Subject: Line-following robot car kit

We mould small gears and plastic housings, and we want to sell a line-following robot car kit to schools and hobby clubs. Learners of about twelve and up solder it themselves. They should be able to trace the whole circuit with a meter, and there must be nothing to program. We plan 100,000 kits a year.

The car follows a black line 15 mm wide on white paper, indoors. It should go round a 3 m loop within a minute, but never run faster than 0.25 m/s, so that a beginner can see what it does. It runs at 3 V from two AA cells (IEC LR6, up to 14.5 mm across and 50.5 mm long) and draws about 0.6 W. One switch must cut off everything.

Ready to drive, it has to fit a storage box with 120 x 100 x 60 mm inside. Without cells it may weigh 120 g at most.

Clubs already own TT-type gear motors and wheels, and ours must interchange with them. The wheel shaft is 5.4 mm across with two flats 3.7 mm apart, and the drive has two bracket holes for M2.5 screws, 17.5 mm apart.

It will be handled roughly. A hand will lean on top of the car with 50 N, and someone will hold a driven wheel fast for a few seconds. Neither may break anything.

On our side, a mould can have two side movements at most, and the assembly benches have hand presses and screwdrivers only. Small electronic parts can come ready placed on a board, but the learner solders everything with leads.

The designer's answer:

**What the line and the hand ask for**

With cells the car may weigh about 165 g, or 1.6 N. If all of that slid at a friction of 0.3, the drag would be 0.5 N, or 10 mN m at a wheel of 20.5 mm radius. One wheel may have to supply it alone. The speed limit of 0.25 m/s means under 116 rpm at that wheel. The hand's 50 N sizes the axles, and the held wheel sizes the gear teeth and the wiring.

Nothing is to be programmed, so steering has to come from a plain circuit. Two photoresistors look at the floor on either side of the line. I could compare each with a fixed threshold, but that shifts with the room's light. I compare them with each other instead, in an LM393 dual comparator with crossed inputs. The wheel on the darker side stops and the other runs. The sensors sit 19.6 mm apart, so their inner edges are 14.5 mm apart and a 15 mm line just fills the gap. Two trimmers balance them.

**The board is the frame**

A moulded chassis under the circuit board is the obvious layout. At 105 x 72 x 2 mm it adds about 16 g of ABS to a car that I estimate at 104 g, which uses up the whole mass limit. So the board carries everything: 1.6 mm FR4, 105 x 72 mm, narrowed to 58 mm at the waist. It is etched, drilled and routed, with all tracks underneath where the learner solders.

Two driven wheels and a fixed skid stand the car on three points. A swivelling caster would kick the nose sideways each time the drive changes sides. The skid is an M5 x 30 bolt with a domed cap nut, 62.2 mm ahead of the axle. The motors and the middle of each cell also lie ahead of the axle, which keeps it down. The car stands 1.7 degrees nose down.

The cells lie across the waist. The holder is 57.4 mm long and takes only 31 mm of the board's length that way, which leaves the rear free for comparator, trimmers and switch.

**Getting from 4,800 rpm to 100**

The motor is a bought 130 type: 4,800 rpm free, 1.3 mN m and 0.5 A stalled at 3 V. Driving a wheel directly, it would give about an eighth of the 10 mN m. Laid along the axle, each motor needs 36.5 mm with its shaft. Two of them end to end, plus 14 mm for each wheel outside the waist, come to just over 100 mm before any gears. So the motors lie lengthwise, and a crown gear turns the drive through a right angle.

The train is 30/9 x (34/14)³ = 47.7:1, module 0.5, on two parallel 2 mm pins 12 mm apart. That gives 100 rpm, or 0.21 m/s on a 41 mm tyre. With one 34:14 stage fewer it would run at 0.52 m/s. Stall torque is 1.3 x 47.7 x 0.65 = 40 mN m, against the 10 needed. The tooth force at the output gear is then 40/8.5 = 4.7 N, about 15 MPa at the tooth root, which acetal carries.

From the middle of the tray, the hand's load falls mostly on the axle: 50 x 51.6/62.2 = 41 N, so 21 N a wheel. The tyre overhangs the outer bearing by 9.4 mm. A shaft held only in that 1.2 mm wall would wobble, so a steel pin pressed into the output gear crosses the box and runs in the inner half too. The bearings are 15.6 mm apart and hold the wheel to about 0.6 degrees. The outer one takes 33 N (4.7 MPa) and the inner one 12 N. The pin sees about 195 MPa of bending where it enters the gear.

**Parts for our own moulds**

The gearbox halves are ABS with 1.2 mm walls, drawn square to the seam with 0.75 degrees of draft. Each strap hook has a window behind its lip, so the halves need no side core. One drive turned over serves the other side, so there is only one set of moulds. The loose gears, spacer and output gear are acetal, and the motor pinion is nylon, which runs well on the acetal crown. A TPU strap holds the motor in its cradle.

The wheel is ABS, with two split cores for the tyre groove and a bought silicone O-ring as tyre. The battery tray, also ABS, uses two slides for its end walls. Its lips are formed by posts through the floor, so it stays within two side movements. The springs are coiled from 0.5 mm plated wire and held by brass eyelets.

**Fixing the drives**

The bracket holes run across the car, parallel to the board, so screws there would need extra angle brackets. I use 1 mm foam tape, 32 x 17 mm, and set each box flush with the board's edge, which squares it. The tyres then run outboard of the 72 mm tail and pass its corners, which are rounded to 3 mm, by 2.3 mm.

**Current and wires**

An S8550 transistor drives each motor. Its 100 ohm base resistor would let (3 - 0.7 - 0.4)/100 = 19 mA into the comparator, or 21 mA with new cells at 3.2 V. That passes its 20 mA limit, so the resistor must become 120 ohm. But an LM393 typically sinks about 16 mA and is sure of only 6 mA. At 6 mA the transistor needs a gain of 20 for a running motor's 0.12 A, which it has, and of 83 for a stalled one's 0.5 A, which it may not have. With a gain of only 40 it still passes 0.24 A, which gives about 19 of the 40 mN m, against the 10 needed. The motors return through one pole of the switch and everything else through the other. A 0.75 A resettable fuse, two flyback diodes and two supply capacitors come placed underneath; they aren't in the model yet. The battery leads leave one end of the tray through slots and drop through a hole in the tail. The motor wires run to pads in the open strip between the drives, with slack for swapping them. All wires are 0.14 mm², good for 1.5 A.

**Building and repair**

At the bench, the idler pin is pressed into the inner half, the axle pin stands in its bearing, and the gears stack on from one side. The output gear is pressed onto the axle pin, and two screws close the box. The motor slides in and the strap hooks on.

The learner solders the lowest parts first and then fits skid and battery holder. The drives follow, with wheels on and wires soldered to the motors. The floor sensors go in from below, and the comparator plugs into its socket last. A wheel comes off with one screw. A drive has to be peeled off and needs new tape.

**Check against the brief**

- Box 120 x 100 x 60 mm: met, at 105 x 87 x about 50 mm with cells in.
- Cells up to 14.5 x 50.5 mm: met, the bays are 14.6 mm wide and leave the spring 2.9 mm.
- 120 g without cells: met by estimate, 104 g.
- At most 0.25 m/s: met by calculation, 0.21 m/s free at 3 V and 0.23 with new cells at 3.2 V. To allow for motors that run faster than rated, their free speed at 3 V must be capped at 5,200 rpm.
- 3 m in a minute: to be tested. With 10 of its 40 mN m in use and about 0.3 V lost in the transistor, a wheel rolls at about 0.14 m/s, and with one wheel running at a time the car makes about 0.07 m/s, or 43 s.
- 0.6 W: to be tested. LEDs and transistor drive take about 0.08 A, which leaves 0.12 A for the motor. The 10 mN m alone takes 0.5 x 10/40 = 0.125 A, so its free current must be added and the LED resistors raised to suit.
- 15 mm line: to be tested. The photoresistors hang about 17 mm above the paper, so stray light matters, and the comparator has no hysteresis. If it fails, they must hang lower.
- 50 N hand: to be tested. With the hand on the middle of the tray, the pins and bearings carry it, but the wheel's overhang pulls at the tape's inner edge with about 0.2 MPa. At one end of the tray, the hand puts nearly 40 N on one wheel and so about doubles the stress in that pin, to 375 MPa, and the pull on its tape, to 0.4 MPa. Before release, a steel and a tape that stand more than this must be specified.
- Held wheel: met by calculation for teeth and wires, open for the switch. A stalled motor has 3/0.5 = 6 ohm, so new cells at 3.2 V, less 0.3 V in the transistor, send 2.9/6 = 0.48 A through it. Together with the 0.08 A of the rest, that would overload a single 0.5 A contact; a pole of its own has only 4% to spare, on estimates, so the switch needs a higher rating. A comparator that sinks little leaves the transistor half open, which heats it most: 3.2²/(4 x 6) = 0.43 W, and an S8550 stands 0.625 W.
- TT shaft and bracket holes: met for the holes (2.7 mm, 17.5 mm apart) and for the shaft's last 4.4 mm (5.4 mm, flats 3.7 mm apart). Further in, the shaft thickens by up to 0.1 mm for draft, so a club's wheel with a deeper socket is to be tested.
- One switch for everything: met; its two poles break the minus line together.
- No programming, leaded parts for the learner: met.
- Tracing the circuit with a meter: met until the drives go on; they then cover part of the underside. Whether tracing it before that is enough is still to be asked of the buyer.
- Two side movements a mould, hand presses: met, tray and wheel use two each.
- 100,000 a year: the moulded parts suit it; not costed.

Two weak spots remain. Cells of only 13.5 mm diameter are held by spring friction alone, because tighter lips would make the largest cells hard to push in. That stays open: the tray needs a band over them. And the taped drives rely on the learner's care: stuck 0.5 mm aft and inboard, and with the axle's play taken up, I estimate about 1.3 mm between tyre and tail. Tail corners of 1 mm radius would leave only about 0.6 mm.

design.py (build123d, millimetres) builds the pieces and their assembly, and ends with product, the parts list, where each made piece names the folder of its shop programs. Its other words: bodies: what moves as one, the first standing still; joins: how the copies of a body hold; joints: a tree, each at 0 in the pose drawn; holds_by: the pair that keeps a setting, or hand, or load; stops: copies that meet at the end of a range; couples: gears, screws, belts and cables; rolls: how it runs on the floor; cables: drawn only; order: each copy with the way it comes from, and how far; show: about six seconds of the product at work; set: formed after fitting; along: threaded on before the wire is fixed; carries: the load of its use; yearly: how many are made in a year; spec: the ratings, loads, sizes and flows of such a product; drives: what moves each axis. Part 1 of 2:

FILE: design.py
"""D2-1 line-following car. x runs from the nose to the tail, +y is the car's right side."""
import math

from build123d import *


DRAFT, PIN_DRAFT = 0.75, 0.55  # degrees, on moulded walls and in cored holes
LEAN, PIN_LEAN = math.tan(math.radians(DRAFT)), math.tan(math.radians(PIN_DRAFT))
ROOT_R = 0.4  # inside corners of mouldings
UP = (Align.CENTER, Align.CENTER, Align.MIN)
DOWN = (Align.CENTER, Align.CENTER, Align.MAX)
SIDES = (-1, 1)  # left, right

# Chassis board
BOARD_L, BOARD_W, BOARD_T = 105, 72, 1.6
WAIST_W = 58
NOSE_R, EAR_R, EAR_ROOT_R = 56, 3.4, 4
TAIL_X, TAIL_R, NOTCH_R = 88, 3, 2  # the tail's corners are rounded clear of the tyres
SKID_X, SKID_HOLE = 8.6, 5.3
SPARE_HOLES_X, SPARE_HOLE = (55.5, 68.5), 3.5  # under the tray
WIRE_HOLE_AT, WIRE_HOLE = (90.8, 29.8), 3.2
PIN_TAIL = BOARD_T + 1  # clipped leads, from the board's top

# Parts on the board: centres of the right-hand ones, which the left-hand ones mirror
RED_LED_AT, FLOOR_LED_AT, PHOTOCELL_AT = (14.6, 32), (4.4, 9.8), (11, 9.8)
CAPACITOR_AT, TRANSISTOR_AT, TRIMMER_AT = (6.5, 16.5), (28.7, 6.9), (95.2, 21.3)
LAMP_RESISTOR_AT, LED_RESISTOR_AT = (13, 20.2), (16.4, 20.2)
SENSE_RESISTOR_AT, PULL_UP_AT = (16.6, 7.4), (20.5, 7.4)
BASE_RESISTORS_X, CHIP_X, SWITCH_X = (34.8, 39.7), 85.6, 100.7
MOTOR_PLUS_AT, MOTOR_MINUS_AT = (42.4, 7.6), (54.2, 7.6)  # wire pads underneath, in the open strip between the drives
BATTERY_PLUS_AT, BATTERY_MINUS_AT = (98.5, 28.8), (98.5, 32.2)  # wire pads underneath
DIODE_AT, FUSE_AT = (48.3, 7.6), (99.6, 23.8)
BYPASS_AT, RESERVOIR_AT = (85.6, 6.8), (96.1, 12)
PITCH = 2.54
RESISTOR_PITCH, CAPACITOR_PITCH, PHOTOCELL_PITCH = 8.6, 2, 3.4
DIP_ROWS, SWITCH_ROWS, TRIMMER_PITCH = 7.62, 5, 5
RESISTOR_L, RESISTOR_D, RESISTOR_Z = 6.2, 2.3, 1.6
LEAD_D = 0.5
LED_D, LED_H, LED_FLANGE_D = 5, 8.6, 5.8
FLOOR_LED_DROP, PHOTOCELL_DROP = 9.6, 11.7  # bare lead below the board
CAPACITOR_D, CAPACITOR_H = 5.1, 10.6
TO92_D, TO92_H, TO92_FLAT, TO92_Z, TO92_LEAD_T = 4.8, 4.6, 1.4, 2.4, 0.4
TRIMMER_W, TRIMMER_Z, TRIMMER_BASE_H, TRIMMER_ROTOR_D, TRIMMER_ROTOR_H = 6.6, 3.4, 2.3, 6.2, 2.1
TRIMMER_L, TRIMMER_FLAT, TRIMMER_LEG_T, TRIMMER_SWING = 7, 2.7, 0.3, 210
SOCKET_W, SOCKET_H, CHIP_L, CHIP_W, CHIP_H = 10, 4.2, 9.3, 6.4, 3.2
SWITCH_W, SWITCH_H, SWITCH_BASE_H, SWITCH_OUT, SWITCH_TRAVEL = 8, 8.4, 4.6, 14.2, 2.5

# Each kind of part: hole size, and its pins in the order of their numbers
PINS = {
    "resistor": (0.8, [(0, -RESISTOR_PITCH / 2), (0, RESISTOR_PITCH / 2)]),
    "led": (0.9, [(-PITCH / 2, 0), (PITCH / 2, 0)]),
    "capacitor": (0.8, [(CAPACITOR_PITCH / 2, 0), (-CAPACITOR_PITCH / 2, 0)]),
    "photocell": (0.8, [(0, -PHOTOCELL_PITCH / 2), (0, PHOTOCELL_PITCH / 2)]),
    "transistor": (0.8, [(-PITCH, 0), (0, 0), (PITCH, 0)]),
    "trimmer": (1.1, [(-TRIMMER_PITCH / 2, -TRIMMER_PITCH / 2), (0, TRIMMER_PITCH / 2), (TRIMMER_PITCH / 2, -TRIMMER_PITCH / 2)]),
    "dip": (0.8, [(-row * (k - 1.5) * PITCH, row * DIP_ROWS / 2) for row in SIDES for k in range(4)]),
    "switch": (0.9, [(row * SWITCH_ROWS / 2, k * PITCH) for row in SIDES for k in (-1, 0, 1)]),
}


def on_side(at, side):
    return at[0], side * at[1]


# Reference: kind, centre, turn
PARTS = {
    "RV1": ("trimmer", TRIMMER_AT, 0), "RV2": ("trimmer", on_side(TRIMMER_AT, -1), 180),
    "R3": ("resistor", PULL_UP_AT, 0), "R4": ("resistor", on_side(PULL_UP_AT, -1), 180),
    "R5": ("resistor", LAMP_RESISTOR_AT, 0), "R6": ("resistor", on_side(LAMP_RESISTOR_AT, -1), 180),
    "R7": ("resistor", SENSE_RESISTOR_AT, 0), "R8": ("resistor", on_side(SENSE_RESISTOR_AT, -1), 180),
    "R9": ("resistor", (BASE_RESISTORS_X[0], 0), 0), "R10": ("resistor", (BASE_RESISTORS_X[1], 0), 180),
    "R11": ("resistor", LED_RESISTOR_AT, 0), "R12": ("resistor", on_side(LED_RESISTOR_AT, -1), 180),
    "R13": ("photocell", PHOTOCELL_AT, 0), "R14": ("photocell", on_side(PHOTOCELL_AT, -1), 180),
    "D1": ("led", RED_LED_AT, 0), "D2": ("led", on_side(RED_LED_AT, -1), 0),
    "D4": ("led", FLOOR_LED_AT, 0), "D5": ("led", on_side(FLOOR_LED_AT, -1), 0),
    "C1": ("capacitor", CAPACITOR_AT, 0), "C2": ("capacitor", on_side(CAPACITOR_AT, -1), 0),
    "Q1": ("transistor", TRANSISTOR_AT, 0), "Q2": ("transistor", on_side(TRANSISTOR_AT, -1), 0),
    "U1": ("dip", (CHIP_X, 0), 0), "SW1": ("switch", (SWITCH_X, 0), 0),
}

# Gearbox, about the wheel's axis: z runs outward from the seam, the motor lies at -x
BOX_FRONT, BOX_REAR, BOX_W, BOX_HALF = -26.3, 11.2, 22.4, 9.4
BOX_WALL, BOX_REAR_R, BOX_FRONT_R, BOX_EDGE_R = 1.2, 5, 0.8, 0.5
FLOOR_Z = BOX_HALF - BOX_WALL
MOUNT_AT, MOUNT_D = (-21.2, 8.75), 2.9  # M2.5 bracket holes of the TT gear motor, 17.5 apart
SCREW_AT, SCREW_D, SCREW_L, SCREW_HEAD_D, SCREW_SUNK = (-23.9, 5.8), 2, 16, 3.2, 0.6
SCREW_PILOT, SCREW_HOLE, SCREW_RECESS = 1.65, 2.35, 3.3
FRONT_PEG_AT, REAR_PEG_AT, PEG_D, PEG_H, PEG_HOLE = (-24.3, 9.2), (8.15, 8.15), 1.6, 2.5, 1.8
LUG_W, LUG_L, LUG_T, LUG_HOLE = 5.2, 5.3, 1.3, 2.8
CRADLE_L, CRADLE_WALL, CRADLE_CORNER_R = 11.3, 1, 2
HOOK_X, HOOK_L, HOOK_W, HOOK_H, HOOK_LIP = -31.8, 3.2, 4.6, 2.3, 1
LOCATOR_D, LOCATOR_H = 4, 1.6
PIN_D, PIN_L, PIN_SEAT_D, PIN_Z = 2, 18, 2, -8.4
KNURL_D, KNURL_ROOT_D, KNURL_TEETH = 2.2, 1.8, 12  # DIN 82 RAA 0.5 on a 2 mm pin; the crests cut 0.1 into their seat
PIN_BOSS_D, PIN_BOSS_Z = 4.4, -5.2

# Gear train, 30/9 x (34/14)^3 = 47.7 : 1
MODULE, PRESSURE_ANGLE, TOOTH_THINNING = 0.5, 20, 0.06
PINION_TEETH, CROWN_TEETH, SMALL_TEETH, LARGE_TEETH = 9, 30, 14, 34
PINION_SHIFT, SPUR_SHIFT, PINION_TIP_D = 0.3, 0.25, 5.6
CROWN_RATIO, SPUR_RATIO = CROWN_TEETH / PINION_TEETH, LARGE_TEETH / SMALL_TEETH
IDLER_X = -MODULE * (SMALL_TEETH + LARGE_TEETH) / 2
GEAR_BORE, END_PLAY, PIN_END_GAP = 2.15, 0.15, 0.3
PINION_L, PINION_BORE = 5, 1.98
CROWN_RIM_R, CROWN_DISC_T, CROWN_H, CROWN_TOOTH_H, CROWN_HUB_H = (7.2, 8.3), 1.1, 3.25, 1.05, 8.3
CROWN_GAPS = ((7, 1.13, 0.48), (8.5, 1.52, 0.28))  # radius, tooth gap at the tips and at the roots
GEAR_T, COMPOUND_H, OUTPUT_T = 1.6, 4.6, 2.1
SPACER_D, SPACER_FLANGE_D, SPACER_H = 4.4, 6.6, 5.8
SECOND_GEAR_Z = PIN_BOSS_Z + SPACER_H + END_PLAY
THIRD_GEAR_Z = PIN_BOSS_Z + CROWN_HUB_H + END_PLAY
OUTPUT_Z = SECOND_GEAR_Z + COMPOUND_H + END_PLAY

# Wheel axle: the output gear and the steel pin that is pressed into it turn as one and cross the box.
# They run in both halves, 15.6 apart, which holds the wheel to 0.6 degrees; the pin's tip takes the inward thrust
AXLE_PIN_L, AXLE_PIN_Z = 20, PIN_Z + END_PLAY
AXLE_KNURL_D, AXLE_KNURL_ROOT_D, AXLE_KNURL_L = 2.1, 1.9, 3  # fine, so that the spacer and the second gear slip over it
OUTPUT_BORE, OUTPUT_BORE_L = 1.95, AXLE_PIN_Z + AXLE_PIN_L - OUTPUT_Z  # the pin is pressed to the bore's floor; its plain land holds it square
JOURNAL_D, JOURNAL_BORE, COLLAR_D = 7, 7.2, 9
SHAFT_D, SHAFT_FLATS, SHAFT_OUT, SHAFT_HOLE, SHAFT_HOLE_L = 5.4, 3.7, 10, 1.7, 6.2  # TT gear motor wheel shaft

# Motor, 130 frame, about its front face: z runs along the shaft
MOTOR_D, MOTOR_FLATS, CAN_L, CAN_T, CAP_L = 20.1, 15.1, 20, 0.5, 5
MOTOR_BOSS_D, MOTOR_BOSS_H, CAP_BOSS_D, CAP_BOSS_H, CAP_R = 6.1, 1.6, 9.8, 2.3, 2.2
MOTOR_CORNER_R, CAP_BOSS_FLAT, CAP_GROOVE_W, CAP_GROOVE_DEPTH = 2.4, 3.6, 2.4, 1.3
ROTOR_SHAFT_D, ROTOR_SHAFT_OUT = 2, 8.6
STACK_D, STACK_L, STACK_Z = 12.6, 8, -14
TAB_Z, TAB_REACH = -22.3, 9.6
CAP_END_X = BOX_FRONT - CAN_L - CAP_L
CRADLE_PLAY, BOSS_PLAY = 0.2, 0.15
CRADLE_SEAT = (MOTOR_FLATS + CRADLE_PLAY) / 2
CRADLE_BACK = CRADLE_SEAT + CRADLE_WALL

# Motor strap
STRAP_T, STRAP_W, STRAP_EYE_D, STRAP_BEND_R = 0.9, 8, 13.4, 2.8
STRAP_STRETCH = 0.3  # drawn so far into the motor's cap, and again into the hooks
STRAP_HOLE = CAP_BOSS_D + 0.2
STRAP_PAD_X, STRAP_PAD_D, STRAP_PAD_H = CAP_END_X + 2.2, 4.4, 0.2
BUCKLE_L, BUCKLE_W, BUCKLE_T, BUCKLE_BAR, WINDOW_L, WINDOW_W = 9, 10.8, 1.2, 2, 4.6, 5.8
BUCKLE_X = HOOK_X + BUCKLE_BAR - BUCKLE_L
HOOK_WINDOW = (HOOK_LIP + 0.5, HOOK_W + 0.6)
HOOK_LIP_Z = CRADLE_BACK + BUCKLE_T + 0.1

# Wheel, about its inner face
TYRE_D, TYRE_CORD, TYRE_GRIP = 41, 3, 0.1  # as stretched on
RIM_D, RIM_INNER_D, RIM_W, WEB_T = 36.6, 30.4, 3.5, 1.8
HUB_D, HUB_H, HUB_BACK, HUB_HOLE = 7.6, 5.6, 1.4, 2.4
HUB_SCREW_D, HUB_SCREW_L, HUB_SCREW_HEAD_D, HUB_SCREW_HEAD_H = 2.2, 7, 4.2, 1.8
SOCKET_DEPTH, SOCKET_PLAY = 3, 0.1  # sets the whole tyre outboard of the board's tail
STUD_D, STUD_HOLE, STUD_RADII, RIB_T = 3.9, 2, (5, 10), 1.1
WHEEL_TURN = -28

# Battery tray, about the middle of its underside; the bays take IEC LR6 (AA) cells, 14.5 x 50.5 at most
TRAY_X, TRAY_L, TRAY_H = 60.2, 57.4, 13.2
BAY_X, BAY_R, TRAY_FLOOR, TRAY_WALL, TRAY_END = 7.3, 7.3, 1.1, 1, 1.4
TRAY_HALF, BAY_Z = BAY_X + BAY_R + TRAY_WALL, TRAY_FLOOR + BAY_R
TRAY_SIDE_H, TRAY_SHOULDER_H, TRAY_CORNER_R, TRAY_COVE_R, TRAY_EDGE_R = 6.8, 8.2, 3.8, 1.2, 0.9
LIP_FROM, LIP_TO, LIP_SLANT, LIP_ROOT_R = 7, 21, 1.2, 2
LIP_WRAP = 50  # a 14.0 cell snaps 0.5 past the lips, a 14.5 cell 1.6
LIP_TIP_R = 0.6
RIDGE_H, RIDGE_W, RIDGE_L = 4.4, 2, 44
LEAD_HOLE_AT, LEAD_HOLE = (3.9, 4.3), 2.8
LEAD_SLOT_W, LEAD_SLOT_FROM = 1.4, 2.2  # from under the eyelet's head to the hole: the lead lies in the wall, behind the spring
RELIEF_FROM, RELIEF_H = 19, 1  # under the side walls, at the leads' end
FLOOR_HOLE_Y, FLOOR_HOLE = 22.5, 3
EYELET_SINK_D, EYELET_SINK = 4.8, 0.4
EYELET_D, EYELET_WALL, EYELET_HEAD_D, EYELET_HEAD_H, EYELET_ROLL_D = 2.5, 0.3, 5.4, 0.7, 4.4
SPRING_WIRE, SPRING_PITCH, SPRING_BASE_R, SPRING_TAPER, SPRING_HALF_TURNS = 0.5, 4.1, 4.2, 0.07, 6
SPRING_EYE_R = (EYELET_D + SPRING_WIRE) / 2 + 0.05
WASHER_D, WASHER_BORE = 6, 2.7  # ISO 7089 M2.5

# Foam tape
MOTOR_PAD_L, MOTOR_PAD_W, MOTOR_PAD_T = 32, 17, 1
TRAY_PAD_L, TRAY_PAD_W, TRAY_PAD_T = 54, 29, 0.5  # it also closes the windows in the tray's floor
PAD_R = 1

# Skid, M5 x 0.8
BOLT_D, BOLT_L, BOLT_HEAD_D, BOLT_HEAD_H = 5, 30, 8, 2.6
NUT_FLATS, NUT_H, CAP_NUT_H, CAP_NUT_HEX_H, CAP_NUT_DOME_D, CAP_NUT_DEPTH = 8, 4.7, 10, 4, 7.6, 7.5

# Where the units stand, with the board level
AXLE_X, AXLE_Z = 70.8, TYRE_D / 2  # the tyres pass the tail's corners by 2.3
DRIVE_Y = WAIST_W / 2 - BOX_HALF  # a drive is stuck on flush with the board's edge, which squares it, and inside its printed outline
BOARD_Z = AXLE_Z + BOX_W / 2 + MOTOR_PAD_T
DECK_Z = BOARD_Z + BOARD_T
TRAY_Z = DECK_Z + TRAY_PAD_T
WHEEL_Z = BOX_HALF + SHAFT_OUT - SOCKET_DEPTH  # from the gearbox's seam
CAP_NUT_Z = DECK_Z - BOLT_L + CAP_NUT_DEPTH  # run up hard against the bolt's tip, which locks it
NOSE_DOWN = math.degrees(math.atan((CAP_NUT_Z - CAP_NUT_H) / (AXLE_X - SKID_X)))  # the car tips about its axle onto the skid


def polar(radius, angle):
    return radius * math.cos(math.radians(angle)), radius * math.sin(math.radians(angle))


def both(at):
    return [on_side(at, side) for side in SIDES]


def pins_of(ref):
    """Where the pins of a part lie on the board."""
    kind, (x, y), turn = PARTS[ref]
    way = -1 if turn else 1
    return [(x + way * u, y + way * v) for u, v in PINS[kind][1]]


# ---------------------------------------------------------------- board and tape

def board_outline():
    ear_y = BOARD_W / 2 - EAR_R
    ear = Vector(NOSE_R - math.sqrt((NOSE_R - EAR_R) ** 2 - ear_y ** 2), ear_y)
    root_y = WAIST_W / 2 + EAR_ROOT_R
    root = Vector(ear.X + math.sqrt((EAR_R + EAR_ROOT_R) ** 2 - (root_y - ear_y) ** 2), root_y)
    nose_end = ear + (ear - Vector(NOSE_R, 0)).normalized() * EAR_R
    ear_end = ear + (root - ear).normalized() * EAR_R
    with BuildSketch() as outline:
        with BuildLine():
            RadiusArc((0, 0), nose_end, NOSE_R)
            ThreePointArc(nose_end, (ear.X, BOARD_W / 2), ear_end)
            RadiusArc(ear_end, (root.X, WAIST_W / 2), -EAR_ROOT_R)
            FilletPolyline((root.X, WAIST_W / 2), (TAIL_X, WAIST_W / 2), (TAIL_X, ear_y), radius=NOTCH_R)
            FilletPolyline((TAIL_X, ear_y), (TAIL_X, BOARD_W / 2), (BOARD_L, BOARD_W / 2), (BOARD_L, 0), radius=TAIL_R)
            mirror(about=Plane.XZ)
        make_face()
        with Locations((SKID_X, 0)):
            Circle(SKID_HOLE / 2, mode=Mode.SUBTRACT)
        with Locations(*[(x, 0) for x in SPARE_HOLES_X]):
            Circle(SPARE_HOLE / 2, mode=Mode.SUBTRACT)
        with Locations(WIRE_HOLE_AT):
            Circle(WIRE_HOLE / 2, mode=Mode.SUBTRACT)
    return outline.sketch


def make_chassis_board():
    with BuildPart() as board:
        extrude(board_outline(), BOARD_T, dir=(0, 0, 1))
        with BuildSketch():
            for ref, (kind, _, _) in PARTS.items():
                with Locations(*pins_of(ref)):
                    Circle(PINS[kind][0] / 2)
        extrude(amount=BOARD_T, mode=Mode.SUBTRACT)
    return board.part


def make_motor_pad():
    with BuildPart() as pad:
        with BuildSketch():
            RectangleRounded(MOTOR_PAD_L, MOTOR_PAD_W, PAD_R)
        extrude(amount=MOTOR_PAD_T)
    return pad.part


def make_tray_pad():
    with BuildPart() as pad:
        with BuildSketch():
            RectangleRounded(TRAY_PAD_L, TRAY_PAD_W, PAD_R)
        extrude(amount=TRAY_PAD_T)
    return pad.part


# ---------------------------------------------------------------- gearbox

def flatted(diameter, flats, corner_r=0):
    """A circle with two flats square to y."""
    with BuildSketch() as section:
        Circle(diameter / 2)
        Rectangle(diameter + 1, flats, mode=Mode.INTERSECT)
        if corner_r:
            fillet([v for v in section.vertices() if abs(v.Y) > flats / 4], corner_r)
    return section.sketch


def cored(diameter, depth):
    """Radii and height of the cone that a core pin leaves, from its mouth."""
    return diameter / 2, diameter / 2 - depth * PIN_LEAN, depth


def circles(part, diameter, z):
    """The round edges of that size at that height."""
    return [e for e in part.edges().filter_by(GeomType.CIRCLE) if abs(2 * e.radius - diameter) < 0.01 and abs(e.arc_center.Z - z) < 0.01]


def box_outline(inset):
    with BuildSketch() as outline:
        with Locations(((BOX_FRONT + BOX_REAR) / 2, 0)):
            Rectangle(BOX_REAR - BOX_FRONT - 2 * inset, BOX_W - 2 * inset)
        fillet(outline.vertices().group_by(Axis.X)[-1], BOX_REAR_R - inset)
        if not inset:
            fillet(outline.vertices().group_by(Axis.X)[0], BOX_FRONT_R)
    return outline.sketch


def gearbox_shell(rear_boss_d):
    """What both halves share; the seam lies on z = 0 and the floor above it."""
    with BuildPart() as gear_room:
        extrude(box_outline(BOX_WALL), FLOOR_Z, taper=DRAFT)
        fillet(gear_room.faces().sort_by(Axis.Z)[-1].edges(), ROOT_R)
        for at, boss_d in ((MOUNT_AT, 4.7), (SCREW_AT, 4.1), (FRONT_PEG_AT, 4.6), (REAR_PEG_AT, rear_boss_d)):
            with Locations(*both(at)):
                Cone(boss_d / 2, boss_d / 2 + FLOOR_Z * LEAN, FLOOR_Z, align=UP, mode=Mode.SUBTRACT)
    with BuildPart() as motor_room:
        with BuildSketch(Plane.XZ):  # the face that the can seats on has draft
            Polygon((BOX_FRONT + CRADLE_SEAT * LEAN, 0), (BOX_FRONT, CRADLE_SEAT), (CAP_END_X, CRADLE_SEAT), (CAP_END_X, 0), align=None)
        extrude(amount=BOX_W, both=True)
        with BuildSketch(Plane.YZ):
            add(flatted(MOTOR_D + CRADLE_PLAY, 2 * CRADLE_SEAT, CRADLE_CORNER_R))
        extrude(amount=CAP_END_X, mode=Mode.INTERSECT)
    with BuildPart() as shell:
        extrude(box_outline(0), BOX_HALF, taper=DRAFT)
        fillet(shell.faces().sort_by(Axis.Z)[-1].edges(), BOX_EDGE_R)
        with BuildSketch(Plane.YZ.offset(BOX_FRONT + 1)):  # motor cradle
            add(flatted(BOX_W - 0.1, 2 * CRADLE_BACK, CRADLE_CORNER_R + CRADLE_WALL))
            Rectangle(BOX_W, BOX_HALF, align=(Align.CENTER, Align.MIN), mode=Mode.INTERSECT)
        extrude(amount=-CRADLE_L - 1)
        add(motor_room.part, mode=Mode.SUBTRACT)
        add(gear_room.part, mode=Mode.SUBTRACT)
        with BuildSketch(Plane.YZ.offset(BOX_FRONT)):  # seat of the motor's boss
            Circle((MOTOR_BOSS_D + BOSS_PLAY) / 2)
        extrude(amount=2 * BOX_WALL, mode=Mode.SUBTRACT)
        with BuildSketch(Plane.XZ):  # strap hook, with a ramp in front and a lip behind
            with BuildLine():
                lip_z, top_z = HOOK_LIP_Z, CRADLE_BACK + HOOK_H
                Polyline((HOOK_X - HOOK_L + 0.9, top_z), (HOOK_X - HOOK_L, CRADLE_BACK + 1), (HOOK_X - HOOK_L - 0.1, CRADLE_BACK), (HOOK_X, CRADLE_BACK), (HOOK_X, lip_z), (HOOK_X + HOOK_LIP, lip_z))
                RadiusArc((HOOK_X + HOOK_LIP, lip_z), (HOOK_X, top_z), -HOOK_LIP)
                Line((HOOK_X, top_z), (HOOK_X - HOOK_L + 0.9, top_z))
            make_face()
        extrude(amount=HOOK_W / 2, both=True)
        with Locations((HOOK_X, 0, CRADLE_SEAT)):  # window through which the core forms the lip
            Box(*HOOK_WINDOW, CRADLE_WALL, align=(Align.MIN, Align.CENTER, Align.MIN), mode=Mode.SUBTRACT)
        with BuildSketch():  # tail lug
            with Locations((BOX_REAR + LUG_L / 2 - 0.4, 0)):
                RectangleRounded(LUG_L + 0.8, LUG_W, 0.4)
            with Locations((BOX_REAR + LUG_L / 2, 0)):
                Circle(LUG_HOLE / 2, mode=Mode.SUBTRACT)
        extrude(amount=LUG_T)
        with Locations(*both(MOUNT_AT)):
            Cone(*cored(MOUNT_D, BOX_HALF), align=UP, mode=Mode.SUBTRACT)
    return shell.part


def make_gearbox_inner_half():
    with BuildPart() as half:
        add(gearbox_shell(rear_boss_d=2.4))
        with BuildSketch(Plane.XY.offset(FLOOR_Z)):  # pin bosses
            with Locations((0, 0), (IDLER_X, 0)):
                Circle(PIN_BOSS_D / 2)
        extrude(amount=-FLOOR_Z - PIN_BOSS_Z, taper=DRAFT)
        fillet(circles(half, PIN_BOSS_D, FLOOR_Z), ROOT_R)
        for x, bore in ((0, GEAR_BORE), (IDLER_X, PIN_SEAT_D)):  # the axle's inner bearing, and the idler pin's seat
            with Locations((x, 0, -PIN_BOSS_Z)):
                Cylinder(bore / 2, PIN_BOSS_Z - PIN_Z, align=UP, mode=Mode.SUBTRACT)
                Cone(bore / 2 + 0.3, bore / 2, 0.3, align=UP, mode=Mode.SUBTRACT)
        with Locations(*both(SCREW_AT)):  # pilot holes
            Cone(*cored(SCREW_PILOT, BOX_HALF), align=UP, mode=Mode.SUBTRACT)
            Cone(SCREW_D / 2, SCREW_PILOT / 2 - 0.05, 0.3, align=UP, mode=Mode.SUBTRACT)
        with Locations(*both(FRONT_PEG_AT), *both(REAR_PEG_AT)):  # locating pegs
            Cylinder(PEG_D / 2, PEG_H, align=DOWN)
        chamfer(half.edges().group_by(Axis.Z)[0], 0.3)
    return half.part


def make_gearbox_outer_half():
    pin_top = PIN_Z + PIN_L
    with BuildPart() as half:
        add(gearbox_shell(rear_boss_d=3.6))
        with BuildSketch(Plane.XY.offset(BOX_HALF)):  # locating boss, which also holds the idler pin
            with Locations((IDLER_X, 0)):
                Circle(LOCATOR_D / 2)
        extrude(amount=LOCATOR_H, taper=DRAFT)
        fillet(half.faces().sort_by(Axis.Z)[-1].edges(), 0.3)
        thrust_z = THIRD_GEAR_Z + COMPOUND_H + END_PLAY
        with Locations((IDLER_X, 0, thrust_z)):  # thrust face and pin seat
            Cylinder(PIN_BOSS_D / 2, FLOOR_Z - thrust_z, align=UP)
            Cylinder(GEAR_BORE / 2, pin_top + PIN_END_GAP - thrust_z, align=UP, mode=Mode.SUBTRACT)
            Cone(GEAR_BORE / 2 + 0.3, GEAR_BORE / 2, 0.3, align=UP, mode=Mode.SUBTRACT)
        with Locations((0, 0, FLOOR_Z)):  # output bearing
            Cylinder(JOURNAL_BORE / 2, BOX_WALL, align=UP, mode=Mode.SUBTRACT)
            Cone(JOURNAL_BORE / 2 + 0.2, JOURNAL_BORE / 2, 0.2, align=UP, mode=Mode.SUBTRACT)
        with Locations(*both(FRONT_PEG_AT)):
            Cone(*cored(PEG_HOLE, BOX_HALF), align=UP, mode=Mode.SUBTRACT)
        with Locations(*both(REAR_PEG_AT)):
            Cone(*cored(PEG_HOLE, PEG_H + 2), align=UP, mode=Mode.SUBTRACT)
        with Locations(*both(SCREW_AT)):
            Cone(*cored(SCREW_HOLE, BOX_HALF), align=UP, mode=Mode.SUBTRACT)
            with Locations((0, 0, BOX_HALF - SCREW_SUNK + (SCREW_RECESS - SCREW_HEAD_D) / 2)):  # a recess, and a 90 degree countersink in it
                Cylinder(SCREW_RECESS / 2, SCREW_SUNK, align=UP, mode=Mode.SUBTRACT)
                Cone(SCREW_D / 2, SCREW_RECESS / 2, (SCREW_RECESS - SCREW_D) / 2, align=DOWN, mode=Mode.SUBTRACT)
    return half.part


def gear_outline(teeth, shift, tip_d=None):
    """Involute teeth, the first one on +x."""
    alpha = math.radians(PRESSURE_ANGLE)
    pitch_r = MODULE * teeth / 2
    base_r, root_r = pitch_r * math.cos(alpha), pitch_r + MODULE * (shift - 1.25)
    tip_r = tip_d / 2 if tip_d else pitch_r + MODULE * (shift + 1)
    thickness = MODULE * (math.pi / 2 + 2 * shift * math.tan(alpha)) - TOOTH_THINNING
    foot_r = root_r + 0.2 * MODULE
    flank_r = max(base_r, foot_r)

    def flank(radius, middle, way):
        angle = math.acos(min(1, base_r / radius))
        half = thickness / 2 / pitch_r + math.tan(alpha) - alpha - math.tan(angle) + angle
        return polar(radius, middle + way * math.degrees(half))

    step = 360 / teeth
    with BuildSketch() as outline:
        with BuildLine():
            for middle in (k * step for k in range(teeth)):
                for way in SIDES:
                    ThreePointArc(*[flank(r, middle, way) for r in (flank_r, (flank_r + tip_r) / 2, tip_r)])
                    if flank_r > foot_r:
                        Line(flank(foot_r, middle, way), flank(flank_r, middle, way))
                Line(flank(tip_r, middle, -1), flank(tip_r, middle, 1))
                ThreePointArc(flank(foot_r, middle, 1), polar(root_r, middle + step / 2), flank(foot_r, middle + step, -1))
        make_face()
    return outline.sketch


def make_motor_pinion():
    with BuildPart() as pinion:
        extrude(gear_outline(PINION_TEETH, PINION_SHIFT, PINION_TIP_D), PINION_L, dir=(0, 0, 1))
        Cylinder(PINION_BORE / 2, PINION_L, align=UP, mode=Mode.SUBTRACT)
        Cone(PINION_BORE / 2 + 0.2, PINION_BORE / 2, 0.3, align=UP, mode=Mode.SUBTRACT)
    return pinion.part


def make_crown_gear():
    with BuildPart() as gap:
        for radius, at_tips, at_roots in CROWN_GAPS:
            with BuildSketch(Plane.YZ.offset(radius)):
                root_z = CROWN_H - CROWN_TOOTH_H
                Polygon((-at_roots / 2, root_z), (at_roots / 2, root_z), (at_tips / 2, CROWN_H), (-at_tips / 2, CROWN_H), align=None)
        loft(ruled=True)
    with BuildPart() as crown:
        Cylinder(CROWN_RIM_R[1], CROWN_H, align=UP)
        with Locations((0, 0, CROWN_DISC_T)):
            Cylinder(CROWN_RIM_R[0], CROWN_H, align=UP, mode=Mode.SUBTRACT)
        fillet(circles(crown, 2 * CROWN_RIM_R[0], CROWN_DISC_T), ROOT_R)
        with PolarLocations(0, CROWN_TEETH, start_angle=180 / CROWN_TEETH):
            add(gap.part, mode=Mode.SUBTRACT)
        with BuildSketch(Plane.XY.offset(CROWN_DISC_T)):
            add(gear_outline(SMALL_TEETH, SPUR_SHIFT))
        extrude(amount=CROWN_HUB_H - CROWN_DISC_T)
        Cylinder(GEAR_BORE / 2, CROWN_HUB_H, align=UP, mode=Mode.SUBTRACT)
        Cone(GEAR_BORE / 2 + 0.3, GEAR_BORE / 2, 0.3, align=UP, mode=Mode.SUBTRACT)
    return crown.part


def make_compound_gear():
    with BuildPart() as gear:
        extrude(gear_outline(LARGE_TEETH, -SPUR_SHIFT), GEAR_T, dir=(0, 0, 1))
        extrude(gear_outline(SMALL_TEETH, SPUR_SHIFT), COMPOUND_H, dir=(0, 0, 1))
        Cylinder(GEAR_BORE / 2, COMPOUND_H, align=UP, mode=Mode.SUBTRACT)
        Cone(GEAR_BORE / 2 + 0.3, GEAR_BORE / 2, 0.3, align=UP, mode=Mode.SUBTRACT)
    return gear.part


def make_output_gear():
    journal_h, shaft_h = BOX_HALF + 0.5 - OUTPUT_Z, BOX_HALF + SHAFT_OUT - OUTPUT_Z
    with BuildPart() as gear:
        extrude(gear_outline(LARGE_TEETH, -SPUR_SHIFT), OUTPUT_T, dir=(0, 0, 1))
        Cylinder(COLLAR_D / 2, FLOOR_Z - END_PLAY - OUTPUT_Z, align=UP)  # thrust collar
        Cylinder(JOURNAL_D / 2, journal_h, align=UP)
        chamfer(gear.faces().sort_by(Axis.Z)[-1].edges(), 0.3)
        with BuildSketch(Plane.XY.offset(shaft_h - SOCKET_DEPTH - HUB_BACK)) as seat:
            add(flatted(SHAFT_D, SHAFT_FLATS))
        extrude(amount=SOCKET_DEPTH + HUB_BACK)  # the wheel's seat is straight
        extrude(seat.sketch, journal_h - shaft_h + SOCKET_DEPTH + HUB_BACK, taper=-PIN_DRAFT)
        chamfer(gear.faces().sort_by(Axis.Z)[-1].edges(), 0.3)
        shoulder = gear.faces().filter_by(Plane.XY).sort_by(Axis.Z)[-2]
        fillet(shoulder.inner_wires()[0].edges(), 0.3)
        Cylinder(OUTPUT_BORE / 2, OUTPUT_BORE_L, align=UP, mode=Mode.SUBTRACT)  # grips the axle pin
        Cone(OUTPUT_BORE / 2 + 0.3, OUTPUT_BORE / 2, 0.3, align=UP, mode=Mode.SUBTRACT)
        with Locations(Pos(0, 0, shaft_h) * Rot(180, 0, 0)):  # cored for a 2.2 hub screw
            Cone(*cored(SHAFT_HOLE, SHAFT_HOLE_L), align=UP, mode=Mode.SUBTRACT)
    return gear.part


def make_spacer_bush():
    with BuildPart() as bush:
        Cylinder(SPACER_FLANGE_D / 2, 1.1, align=UP)
        with BuildSketch():
            Circle(SPACER_D / 2)
        extrude(amount=SPACER_H, taper=DRAFT)
        with Locations((0, 0, SPACER_H)):
            CounterSinkHole(GEAR_BORE / 2, GEAR_BORE / 2 + 0.3, counter_sink_angle=90)
    return bush.part


def strap_loop(offset):
    """The room inside the strap, grown by offset, in x and z."""
    root, corner, end_x = CRADLE_BACK + offset, MOTOR_FLATS / 2 + 0.1 + offset, CAP_END_X + STRAP_STRETCH - offset
    with BuildSketch(Plane.XZ) as loop:
        with BuildLine():
            band = FilletPolyline((BUCKLE_X, root), (end_x, corner), (end_x, -corner), (BUCKLE_X, -root), radius=STRAP_BEND_R + offset)
            Line(band @ 1, band @ 0)
        make_face()
    return loop.sketch


def make_motor_strap():
    with BuildPart() as pads:  # a round ejector pad on each bend
        extrude(strap_loop(STRAP_T + STRAP_PAD_H), STRAP_EYE_D, both=True)
        with Locations((STRAP_PAD_X, 0)):
            Cylinder(STRAP_PAD_D / 2, BOX_W, mode=Mode.INTERSECT)
    with BuildPart() as strap:
        extrude(strap_loop(STRAP_T), STRAP_EYE_D, both=True)
        add(pads.part)
        extrude(strap_loop(0), STRAP_EYE_D, both=True, mode=Mode.SUBTRACT)
        with BuildSketch(Plane.YZ.offset(BUCKLE_X)):  # the band widens round the motor's boss
            knee = MOTOR_FLATS / 2 - 0.3
            half = [(STRAP_W / 2, -2 * CRADLE_BACK), (STRAP_W / 2, -knee), (STRAP_EYE_D / 2, -knee / 3), (STRAP_EYE_D / 2, knee / 3), (STRAP_W / 2, knee), (STRAP_W / 2, 2 * CRADLE_BACK)]
            Polygon(*half, *[(-y, -z) for y, z in half], align=None)
            Circle(STRAP_HOLE / 2, mode=Mode.SUBTRACT)
        extrude(amount=CAP_END_X - 2 - BUCKLE_X, mode=Mode.INTERSECT)
        for z in (CRADLE_BACK, -CRADLE_BACK - BUCKLE_T):  # a buckle for each hook
            with BuildSketch(Plane.XY.offset(z)):
                with Locations((BUCKLE_X + BUCKLE_L / 2, 0)):
                    RectangleRounded(BUCKLE_L, BUCKLE_W, 1)
                with Locations((HOOK_X - STRAP_STRETCH - WINDOW_L / 2, 0)):
                    RectangleRounded(WINDOW_L, WINDOW_W, 0.4, mode=Mode.SUBTRACT)
            extrude(amount=BUCKLE_T)
    return strap.part


def knurl_section(crest_d=KNURL_D, root_d=KNURL_ROOT_D):
    with BuildSketch() as section:
        Polygon(*[polar((root_d if k % 2 else crest_d) / 2, k * 180 / KNURL_TEETH) for k in range(2 * KNURL_TEETH)], align=None)
    return section.sketch


def knurled_pin(length, knurl, knurl_l):
    """The knurled end stands on z = 0."""
    with BuildPart() as pin:
        Cylinder(PIN_D / 2, length, align=UP)
        chamfer(pin.edges().filter_by(GeomType.CIRCLE), 0.2)
        with Locations((0, 0, 0.4)):
            Cylinder(KNURL_D, knurl_l, align=UP, mode=Mode.SUBTRACT)
        extrude(knurl.moved(Pos(0, 0, 0.4)), knurl_l)
    return pin.part


def make_gear_pin():
    return knurled_pin(PIN_L, knurl_section(), PIN_BOSS_Z - PIN_Z - 0.7)


def make_axle_pin():
    return knurled_pin(AXLE_PIN_L, knurl_section(AXLE_KNURL_D, AXLE_KNURL_ROOT_D), AXLE_KNURL_L)


def cross_recess(span, width, depth):
    """The room that a cross driver takes, downward from z = 0."""
    with BuildPart() as recess:
        Box(span, width, depth, align=DOWN)
        Box(width, span, depth, align=DOWN)
        Cone(width / 2, span / 2, depth, align=DOWN, mode=Mode.INTERSECT)
    return recess.part


def make_gearbox_screw():
    with BuildPart() as screw:
        with BuildSketch(Plane.XZ):
            r, head_r = SCREW_D / 2, SCREW_HEAD_D / 2
            Polygon((0, 0), (0, -SCREW_L), (0.3, -SCREW_L), (r, 1.5 - SCREW_L), (r, r - head_r), (head_r, 0), align=None)
        revolve(axis=Axis.Z)
        add(cross_recess(2.2, 0.5, 1.1), mode=Mode.SUBTRACT)
    return screw.part


# ---------------------------------------------------------------- motor (bought)

def motor_section(inset):
    return flatted(MOTOR_D - 2 * inset, MOTOR_FLATS - 2 * inset, MOTOR_CORNER_R - inset)


def make_motor_can():
    with BuildPart() as can:
        extrude(motor_section(0), -CAN_L)
        fillet(can.faces().sort_by(Axis.Z)[-1].edges(), 0.9)
        Cylinder(MOTOR_BOSS_D / 2, MOTOR_BOSS_H, align=UP)
        with BuildSketch(Plane.XY.offset(-CAN_T)):
            add(motor_section(CAN_T))
        extrude(amount=-CAN_L, mode=Mode.SUBTRACT)
        Cylinder(ROTOR_SHAFT_D / 2 + 0.03, 2 * MOTOR_BOSS_H, mode=Mode.SUBTRACT)
        with Locations(*[(side * MOTOR_D / 2, 0, -CAN_L) for side in SIDES]):  # notches that key the cap
            Box(2, 3, 2, align=UP, mode=Mode.SUBTRACT)
    return can.part


def make_motor_magnet():
    with BuildPart() as magnet:
        with BuildSketch(Plane.XY.offset(STACK_Z - 2)):
            Circle(MOTOR_D / 2 - CAN_T)
            Circle(STACK_D / 2 + 0.5, mode=Mode.SUBTRACT)
            Rectangle(MOTOR_D, 12, align=(Align.MIN, Align.CENTER), mode=Mode.INTERSECT)
        extrude(amount=STACK_L + 4)
    return magnet.part


def make_motor_brush():
    with BuildPart() as brush:
        tab_y = 1 - MOTOR_FLATS / 2
        with BuildSketch(Plane.XY.offset(TAB_Z)):
            Polygon((1.8, 1.5), (1.8, tab_y), (TAB_REACH, tab_y), (TAB_REACH, tab_y + 0.3), (2, tab_y + 0.3), (2, 1.5), align=None)
        extrude(amount=0.9, both=True)
        with Locations((TAB_REACH - 1, tab_y, TAB_Z)):  # solder eye
            Cylinder(0.45, 1, rotation=(90, 0, 0), mode=Mode.SUBTRACT)
    return brush.part


BRUSH_PLACES = (Pos(0, 0, 0), Pos(0, 0, 2 * TAB_Z) * Rot(0, 180, 0))


def make_motor_cap():
    brush = make_motor_brush()
    with BuildPart() as cap:
        with BuildSketch(Plane.XY.offset(-CAN_L)):
            add(motor_section(0))
        extrude(amount=-CAP_L)
        fillet(cap.faces().sort_by(Axis.Z)[0].edges(), CAP_R)
        with Locations((0, 0, -CAN_L - CAP_L)):
            Cylinder(CAP_BOSS_D / 2, CAP_BOSS_H, align=DOWN)
        fillet(cap.faces().sort_by(Axis.Z)[0].edges(), 0.5)
        with BuildSketch(Plane.XY.offset(-CAN_L)):  # spigot in the can
            add(motor_section(CAN_T))
        extrude(amount=1.5)
        with Locations((0, -CAP_BOSS_FLAT, -CAN_L - CAP_L)):  # flat on the boss, on the side of the tabs
            Box(CAP_BOSS_D, CAP_BOSS_D, CAP_BOSS_H, align=(Align.CENTER, Align.MAX, Align.MAX), mode=Mode.SUBTRACT)
        with Locations(*[(side * MOTOR_D / 2, 0, -CAN_L) for side in SIDES]):  # grooves for the tool that stakes the can
            Box(2 * CAP_GROOVE_DEPTH, CAP_GROOVE_W, CAP_L, align=DOWN, mode=Mode.SUBTRACT)
        with Locations((0, 0, 1.2 - CAN_L - CAP_L)):  # brush room
            Cylinder(5.8, CAP_L + 1, align=UP, mode=Mode.SUBTRACT)
        Cylinder(ROTOR_SHAFT_D / 2 + 0.03, 2 * CAN_L, align=DOWN, mode=Mode.SUBTRACT)
        with Locations(*BRUSH_PLACES):
            add(brush, mode=Mode.SUBTRACT)
    return cap.part


def make_motor_rotor():
    with BuildPart() as rotor:
        with Locations((0, 0, ROTOR_SHAFT_OUT)):
            Cylinder(ROTOR_SHAFT_D / 2, ROTOR_SHAFT_OUT + CAN_L + CAP_L + CAP_BOSS_H + 0.6, align=DOWN)
        chamfer(rotor.edges().filter_by(GeomType.CIRCLE), 0.2)
        knurl_at, knurl_l = Pos(0, 0, ROTOR_SHAFT_OUT - PINION_L + 0.5), PINION_L - 1.5  # under the pinion
        with Locations(knurl_at):
            Cylinder(KNURL_D, knurl_l, align=UP, mode=Mode.SUBTRACT)
        extrude(knurl_section().moved(knurl_at), knurl_l)
        with BuildSketch(Plane.XY.offset(STACK_Z)):  # three-pole stack
            Circle(STACK_D / 2)
            Circle(STACK_D / 2 - 0.9, mode=Mode.SUBTRACT)
            with PolarLocations(STACK_D / 2, 3, start_angle=60):
                Rectangle(3, 1.8, mode=Mode.SUBTRACT)
            with PolarLocations(2.9, 3):
                Rectangle(5.8, 1.8)
            Circle(1.9)
        extrude(amount=STACK_L)
        with Locations((0, 0, 1.3 - CAN_L - CAP_L)):  # commutator
            Cylinder(1.78, 5.5, align=UP)
        with Locations((0, 0, -CAN_T - END_PLAY)):  # thrust sleeve
            Cylinder(1.6, 2, align=DOWN)
    return rotor.part


def make_motor_coil():
    with BuildPart() as coil:
        with BuildSketch(Plane.YZ.offset(2)):
            with Locations((0, STACK_Z + STACK_L / 2)):
                RectangleRounded(5.6, STACK_L + 4.4, 2.4)
                Rectangle(1.8, STACK_L, mode=Mode.SUBTRACT)
        extrude(amount=2.6)
    return coil.part


# ---------------------------------------------------------------- wheel

def make_wheel():
    """The shaft's flats drive it, and the hub screw draws it against the shaft's end."""
    with BuildPart() as wheel:
        with BuildSketch(Plane.XZ) as section:
            Polygon((0, 0), (RIM_D / 2, 0), (RIM_D / 2, RIM_W), (RIM_INNER_D / 2, RIM_W), (RIM_INNER_D / 2 - 0.2, WEB_T), (0, WEB_T), align=None)
            fillet(section.vertices().filter_by_position(Axis.X, HUB_D, RIM_INNER_D / 2), ROOT_R)
            with Locations(((TYRE_D - TYRE_CORD) / 2 + TYRE_GRIP, RIM_W / 2)):
                Circle(TYRE_CORD / 2, mode=Mode.SUBTRACT)
        revolve(axis=Axis.Z)
        with BuildSketch(Plane.XY.offset(WEB_T)):  # cross ribs
            with PolarLocations(0, 2, angular_range=180):
                Rectangle(RIM_INNER_D + 2, RIB_T)
        extrude(amount=RIM_W - WEB_T)
        studs = [polar(radius, 90 * k) for radius in STUD_RADII for k in range(4)]
        for places, diameter in (([(0, 0)], HUB_D), (studs, STUD_D)):
            with Locations(*[(*at, WEB_T) for at in places]):
                Cone(diameter / 2 + 0.06, diameter / 2, HUB_H - WEB_T, align=UP)
        with Locations(*[Pos(*at, HUB_H) * Rot(180, 0, 0) for at in studs]):
            Cone(*cored(STUD_HOLE, HUB_H - WEB_T), align=UP, mode=Mode.SUBTRACT)
        Cylinder(HUB_D / 2, HUB_BACK, align=DOWN)
        Cylinder(HUB_HOLE / 2, HUB_H, align=UP, mode=Mode.SUBTRACT)
        with BuildSketch(Plane.XY.offset(SOCKET_DEPTH)):  # for the TT gear motor's wheel shaft
            add(flatted(SHAFT_D + SOCKET_PLAY, SHAFT_FLATS + SOCKET_PLAY))
        extrude(amount=-SOCKET_DEPTH - HUB_BACK, mode=Mode.SUBTRACT)
        chamfer(wheel.faces().sort_by(Axis.Z)[0].inner_wires()[0].edges(), 0.3)
    return wheel.part


def make_hub_screw():
    with BuildPart() as screw:
        with BuildSketch(Plane.XZ) as section:
            r, head_r = HUB_SCREW_D / 2, HUB_SCREW_HEAD_D / 2
            Polygon((0, HUB_SCREW_HEAD_H), (0, -HUB_SCREW_L), (0.2, -HUB_SCREW_L), (r, 1.8 - HUB_SCREW_L), (r, 0), (head_r, 0), (head_r, HUB_SCREW_HEAD_H), align=None)
            fillet(section.vertices().group_by(Axis.X)[-1].sort_by(Axis.Y)[-1], 0.9)
        revolve(axis=Axis.Z)
        with Locations((0, 0, HUB_SCREW_HEAD_H)):
            add(cross_recess(2.2, 0.5, 1.1), mode=Mode.SUBTRACT)
    return screw.part


def make_tyre():
    """An O-ring of 32 x 3.1, drawn as it sits: stretched by 9 %."""
    with BuildPart() as tyre:
        Torus((TYRE_D - TYRE_CORD) / 2, TYRE_CORD / 2)
    return tyre.part


# ---------------------------------------------------------------- battery holder

LIP_REACH, LIP_H, _ = Vector(BAY_X, BAY_Z) + polar(BAY_R, LIP_WRAP)  # a lip's inner edge
WINDOW_NEAR, WINDOW_FAR = LIP_REACH - 0.5, BAY_X + BAY_R + BAY_Z * LEAN
CONTACT_Y = TRAY_L / 2 - TRAY_END
LEAD_WAY = Vector(LEAD_HOLE_AT) - Vector(BAY_X, BAY_Z)  # from the rear eyelet to its lead's hole, in x and z


def lead_spot(bay, radius):
    """x and z on a lead's way, so far from its eyelet's axis."""
    x, z, _ = Vector(BAY_X, BAY_Z) + LEAD_WAY.normalized() * radius
    return bay * x, z


def lip_windows():
    """The four openings in the floor through which the mould forms the lips."""
    with BuildSketch() as windows:
        with GridLocations(WINDOW_NEAR + WINDOW_FAR, LIP_FROM + LIP_TO, 2, 2):
            Rectangle(WINDOW_FAR - WINDOW_NEAR, LIP_TO - LIP_FROM + 1)
    return windows.sketch


def wall_reliefs():
    """At the leads' end the side walls stand clear of the board, and the floor is open behind them."""
    length = CONTACT_Y - RELIEF_FROM
    with BuildPart() as reliefs:
        with BuildSketch():
            with Locations((0, RELIEF_FROM + length / 2)), GridLocations(WINDOW_NEAR + WINDOW_FAR, 0, 2, 1):
                Rectangle(WINDOW_FAR - WINDOW_NEAR, length)
        extrude(amount=TRAY_FLOOR + TRAY_COVE_R + 0.2, taper=DRAFT)
        with BuildSketch():
            with Locations((0, RELIEF_FROM + length / 2)), GridLocations(2 * TRAY_HALF, 0, 2, 1):
                Rectangle(4 * TRAY_WALL, length)
        extrude(amount=RELIEF_H, taper=DRAFT)
    return reliefs.part


def end_wall_cores(end):
    """What a slide forms in an end wall; the leads leave by the end at +y."""
    outside = Plane.XZ.offset(-end * TRAY_L / 2)
    eyelets = [(bay * BAY_X, BAY_Z) for bay in SIDES]
    with BuildPart() as cores:
        with BuildSketch(outside):
            with Locations(*eyelets):
                Circle((EYELET_D + 0.1) / 2)
            for bay in SIDES:
                hole = lead_spot(bay, LEAD_WAY.length)
                with Locations(hole):
                    Circle(LEAD_HOLE / 2)
                if end > 0:
                    SlotArc(Edge.make_line(lead_spot(bay, LEAD_SLOT_FROM + LEAD_SLOT_W / 2), hole), LEAD_SLOT_W)
        extrude(amount=end * (TRAY_END + 0.5))
        with BuildSketch(outside):  # the eyelets are rolled over in recesses
            with Locations(*eyelets):
                Circle(EYELET_SINK_D / 2)
        extrude(amount=end * EYELET_SINK)
    return cores.part

def make_battery_tray():
    inner, inner_y = BAY_X + BAY_R, CONTACT_Y
    foot = TRAY_HALF + BAY_Z * LEAN
    with BuildPart() as sides:
        with BuildSketch(Plane.XZ) as section:  # floor and side walls, which curl over the cells
            with BuildLine():
                lip_out = Vector(BAY_X, BAY_Z) + polar(BAY_R + TRAY_WALL, LIP_WRAP)
                Polyline((0, 0), (foot, 0), (TRAY_HALF, BAY_Z))
                TangentArc((TRAY_HALF, BAY_Z), lip_out, tangent=(-LEAN, 1))
                Line(lip_out, (LIP_REACH, LIP_H))
                RadiusArc((LIP_REACH, LIP_H), (inner, BAY_Z), BAY_R)
                FilletPolyline((inner, BAY_Z), (inner - BAY_R * LEAN, TRAY_FLOOR), (0, TRAY_FLOOR), radius=TRAY_COVE_R)
                mirror(about=Plane.YZ)
            make_face()
            fillet(section.vertices().group_by(Axis.Y)[-1], LIP_TIP_R)
        extrude(amount=inner_y + 0.3, both=True)
        with BuildSketch(Plane.YZ):  # only four lips stand above the low side walls
            with BuildLine():
                rise = [(0, TRAY_SIDE_H), (LIP_FROM, TRAY_SIDE_H), (LIP_FROM + LIP_SLANT, LIP_H + 1)]
                fall = [(LIP_TO - LIP_SLANT, LIP_H + 1), (LIP_TO, TRAY_SHOULDER_H), (TRAY_L / 2, TRAY_SHOULDER_H)]
                FilletPolyline(*rise, radius=LIP_ROOT_R)
                Line(rise[-1], fall[0])
                FilletPolyline(*fall, radius=LIP_ROOT_R)
                Polyline(fall[-1], (TRAY_L / 2, 0), (0, 0))
                mirror(about=Plane.YZ)
            make_face()
        extrude(amount=foot + 1, both=True, mode=Mode.INTERSECT)
    with BuildPart() as end:
        with BuildSketch(Plane.XZ.offset(-TRAY_L / 2)) as wall:
            Trapezoid(2 * foot, TRAY_H, 90 - DRAFT, align=(Align.CENTER, Align.MIN))
            fillet(wall.vertices().group_by(Axis.Y)[-1], TRAY_CORNER_R)
        extrude(amount=TRAY_END + 0.2)
        fillet(end.faces().sort_by(Axis.Y)[-1].edges().sort_by(Axis.Z)[1:], TRAY_EDGE_R)
        with BuildSketch(Plane.YZ):  # draft on the inner face
            Polygon((0, 0), (inner_y - BAY_Z * LEAN, 0), (inner_y + (TRAY_H - BAY_Z) * LEAN, TRAY_H), (0, TRAY_H), align=None)
        extrude(amount=foot, both=True, mode=Mode.SUBTRACT)
    with BuildPart() as ridge:  # between the bays
        with BuildSketch(Plane.XY.offset(TRAY_FLOOR)):
            SlotOverall(RIDGE_L, RIDGE_W, rotation=90)
        extrude(amount=RIDGE_H - TRAY_FLOOR, taper=6)
        fillet(ridge.faces().sort_by(Axis.Z)[-1].edges(), 0.5)
    with BuildPart() as tray:
        add(sides.part)
        add(ridge.part)
        with PolarLocations(0, 2):
            add(end.part)
        extrude(lip_windows(), BAY_Z, taper=DRAFT, mode=Mode.SUBTRACT)
        add(wall_reliefs(), mode=Mode.SUBTRACT)
        for side in SIDES:
            add(end_wall_cores(side), mode=Mode.SUBTRACT)
        with Locations(*[(bay * BAY_X, FLOOR_HOLE_Y) for bay in SIDES]):
            Cylinder(FLOOR_HOLE / 2, TRAY_FLOOR, align=UP, mode=Mode.SUBTRACT)
    return tray.part


# Wire forms: ("feed", length), or ("bend", degrees, radius, rise a turn), always to the left
SPRING_COILS = [("bend", 180, round(SPRING_BASE_R - SPRING_TAPER * k, 2), SPRING_PITCH) for k in range(SPRING_HALF_TURNS)]
SPRING_COILS.append(("bend", 180, round(SPRING_BASE_R - SPRING_TAPER * SPRING_HALF_TURNS, 2), 0))
LINK_L = round(math.sqrt((2 * BAY_X) ** 2 - (SPRING_BASE_R - SPRING_EYE_R) ** 2), 1)
LINK_SLANT = math.degrees(math.asin((SPRING_BASE_R - SPRING_EYE_R) / (2 * BAY_X)))
LEAD_SPRING = [("bend", 180, SPRING_EYE_R, 0), ("bend", 180, (SPRING_EYE_R + SPRING_BASE_R) / 2, 0), ("bend", 180, SPRING_BASE_R, 0), *SPRING_COILS]
LINK_SPRING = [("bend", 180, SPRING_EYE_R, 0), ("bend", 90, SPRING_EYE_R, 0), ("feed", LINK_L), ("bend", 180, SPRING_BASE_R, 0), *SPRING_COILS]
SPRING_START = (SPRING_EYE_R, 0, SPRING_WIRE / 2)  # the eye lies round the origin, and the wire sets off along +y


def wire_form(moves):
    """Round spring wire along a list of feeds and bends."""
    here, heading, points = Vector(SPRING_START), 90, [Vector(SPRING_START)]
    for move in moves:
        if move[0] == "feed":
            steps = round(move[1])
            points += [here + Vector(polar(move[1] * k / steps, heading)) for k in range(1, steps + 1)]
        else:
            _, angle, radius, rise = move
            centre, steps = here + Vector(polar(radius, heading + 90)), round(angle / 22.5)
            turns = [angle * k / steps for k in range(1, steps + 1)]
            points += [centre + Vector(*polar(radius, heading - 90 + a), rise * a / 360) for a in turns]
            heading += angle
        here = points[-1]
    with BuildPart() as wire:
        with BuildLine() as path:
            Spline(*points)
        with BuildSketch(Plane(path.line @ 0, z_dir=path.line % 0)):
            Circle(SPRING_WIRE / 2)
        sweep(path=path.line, binormal=path.line.edge().translate((0, 0, 1)))
    return wire.part


def make_lead_spring():
    """Drawn free, 12.8 long; a cell presses it to 3 and is held with 4 N."""
    return wire_form(LEAD_SPRING)


def make_link_spring():
    """Its tail joins the two cells in series."""
    return wire_form(LINK_SPRING)


def make_eyelet():
    """As set: the head bears on z = 0, and the tail is split and rolled over outside the wall."""
    grip, r = TRAY_END - EYELET_SINK + SPRING_WIRE, EYELET_D / 2
    with BuildPart() as eyelet:
        with BuildSketch(Plane.XZ):
            with BuildLine():
                bore, head, roll = r - EYELET_WALL, EYELET_HEAD_D / 2, EYELET_ROLL_D / 2
                Polyline((head, 0), (r, 0), (r, -grip), (roll, -grip))
                ThreePointArc((roll, -grip), ((roll + bore) / 2, -grip - 0.5), (bore, -grip))
                Line((bore, -grip), (bore, 0))
                ThreePointArc((bore, 0), ((bore + head) / 2, EYELET_HEAD_H), (head, 0))
            make_face()
        revolve(axis=Axis.Z)
        with Locations((0, 0, -grip)), PolarLocations(0, 2, start_angle=30, angular_range=180):
            Box(EYELET_ROLL_D + 1, 0.6, 1, align=DOWN, mode=Mode.SUBTRACT)
    return eyelet.part


def make_lead_washer():
    with BuildPart() as washer:
        Cylinder(WASHER_D / 2, SPRING_WIRE, align=UP)
        Hole(WASHER_BORE / 2)
    return washer.part


# ---------------------------------------------------------------- skid (bought)

def make_skid_bolt():
    with BuildPart() as bolt:
        with BuildSketch(Plane.XZ):
            with BuildLine():
                r, head_r = BOLT_D / 2, BOLT_HEAD_D / 2
                Polyline((0, BOLT_HEAD_H), (0, -BOLT_L), (r - 0.6, -BOLT_L), (r, 0.6 - BOLT_L), (r, 0), (head_r, 0), (head_r, 0.6))
                EllipticalCenterArc((0, 0.6), head_r, BOLT_HEAD_H - 0.6, start_angle=0, arc_size=90)
            make_face()
        revolve(axis=Axis.Z)
        with Locations((0, 0, BOLT_HEAD_H)):
            add(cross_recess(5.2, 1.1, 2.6), mode=Mode.SUBTRACT)
    return bolt.part


def hexagon(height):
    corner = NUT_FLATS / math.sqrt(3)
    with BuildPart() as nut:
        with BuildSketch(Plane.XZ):
            Polygon((0, 0), (NUT_FLATS / 2, 0), (corner + 0.1, 0.5), (corner + 0.1, height - 0.5), (NUT_FLATS / 2, height), (0, height), align=None)
        revolve(axis=Axis.Z)
        with BuildSketch():
            RegularPolygon(corner, 6)
        extrude(amount=height, mode=Mode.INTERSECT)
    return nut.part


def make_skid_nut():
    with BuildPart() as nut:
        add(hexagon(NUT_H))
        Hole(BOLT_D / 2)
    return nut.part


def make_cap_nut():
    dome_r = CAP_NUT_DOME_D / 2
    with BuildPart() as nut:
        add(hexagon(CAP_NUT_HEX_H))
        Cylinder(dome_r, CAP_NUT_H - dome_r, align=UP)
        with Locations((0, 0, CAP_NUT_H - dome_r)):
            Sphere(dome_r)
        Cylinder(BOLT_D / 2, CAP_NUT_DEPTH, align=UP, mode=Mode.SUBTRACT)
    return nut.part


# ---------------------------------------------------------------- electronic parts (bought); z = 0 is the board's face

def make_resistor():
    with BuildPart() as body:
        with BuildSketch(Plane.XY.offset(RESISTOR_Z)) as profile:
            end, r = RESISTOR_L / 2, RESISTOR_D / 2
            half = [(0, -end), (r, -end), (r, 1.7 - end), (r - 0.17, 2.1 - end)]
            Polygon(*half, *[(x, -y) for x, y in reversed(half)], align=None)
            fillet([v for v in profile.vertices() if v.X > r - 0.01 and abs(v.Y) > end - 0.01], 0.8)
        revolve(axis=Axis((0, 0, RESISTOR_Z), (0, 1, 0)))
    return body.part


def make_resistor_lead():
    with BuildPart() as lead:
        with BuildLine(Plane.YZ) as path:
            y = RESISTOR_PITCH / 2
            FilletPolyline((RESISTOR_L / 2, RESISTOR_Z), (y, RESISTOR_Z), (y, -PIN_TAIL), radius=0.9)
        with BuildSketch(Plane(path.line @ 0, z_dir=path.line % 0)):
            Circle(LEAD_D / 2)
        sweep(path=path.line)
    return lead.part


def led_leads(length):
    """Lead frame under a lens that stands on z = 0."""
    with BuildPart() as leads:
        with Locations(*PINS["led"][1]):
            Box(LEAD_D, LEAD_D, length, align=DOWN)
        with BuildSketch(Plane.XZ):
            outer, inner = PITCH / 2 + LEAD_D / 2, PITCH / 2 - LEAD_D / 2
            Polygon((-outer, 0), (-inner, 0), (-inner, 2.4), (0.7, 3.4), (0.7, 4.6), (-outer, 4.6), align=None)  # anvil
            Polygon((inner, 0), (outer, 0), (outer, 4.6), (inner, 4.6), align=None)  # post
        extrude(amount=LEAD_D / 2, both=True)
    return leads.part


def make_red_led_leads():
    return led_leads(PIN_TAIL)


def make_floor_led_leads():
    return led_leads(FLOOR_LED_DROP + BOARD_T + 0.2)
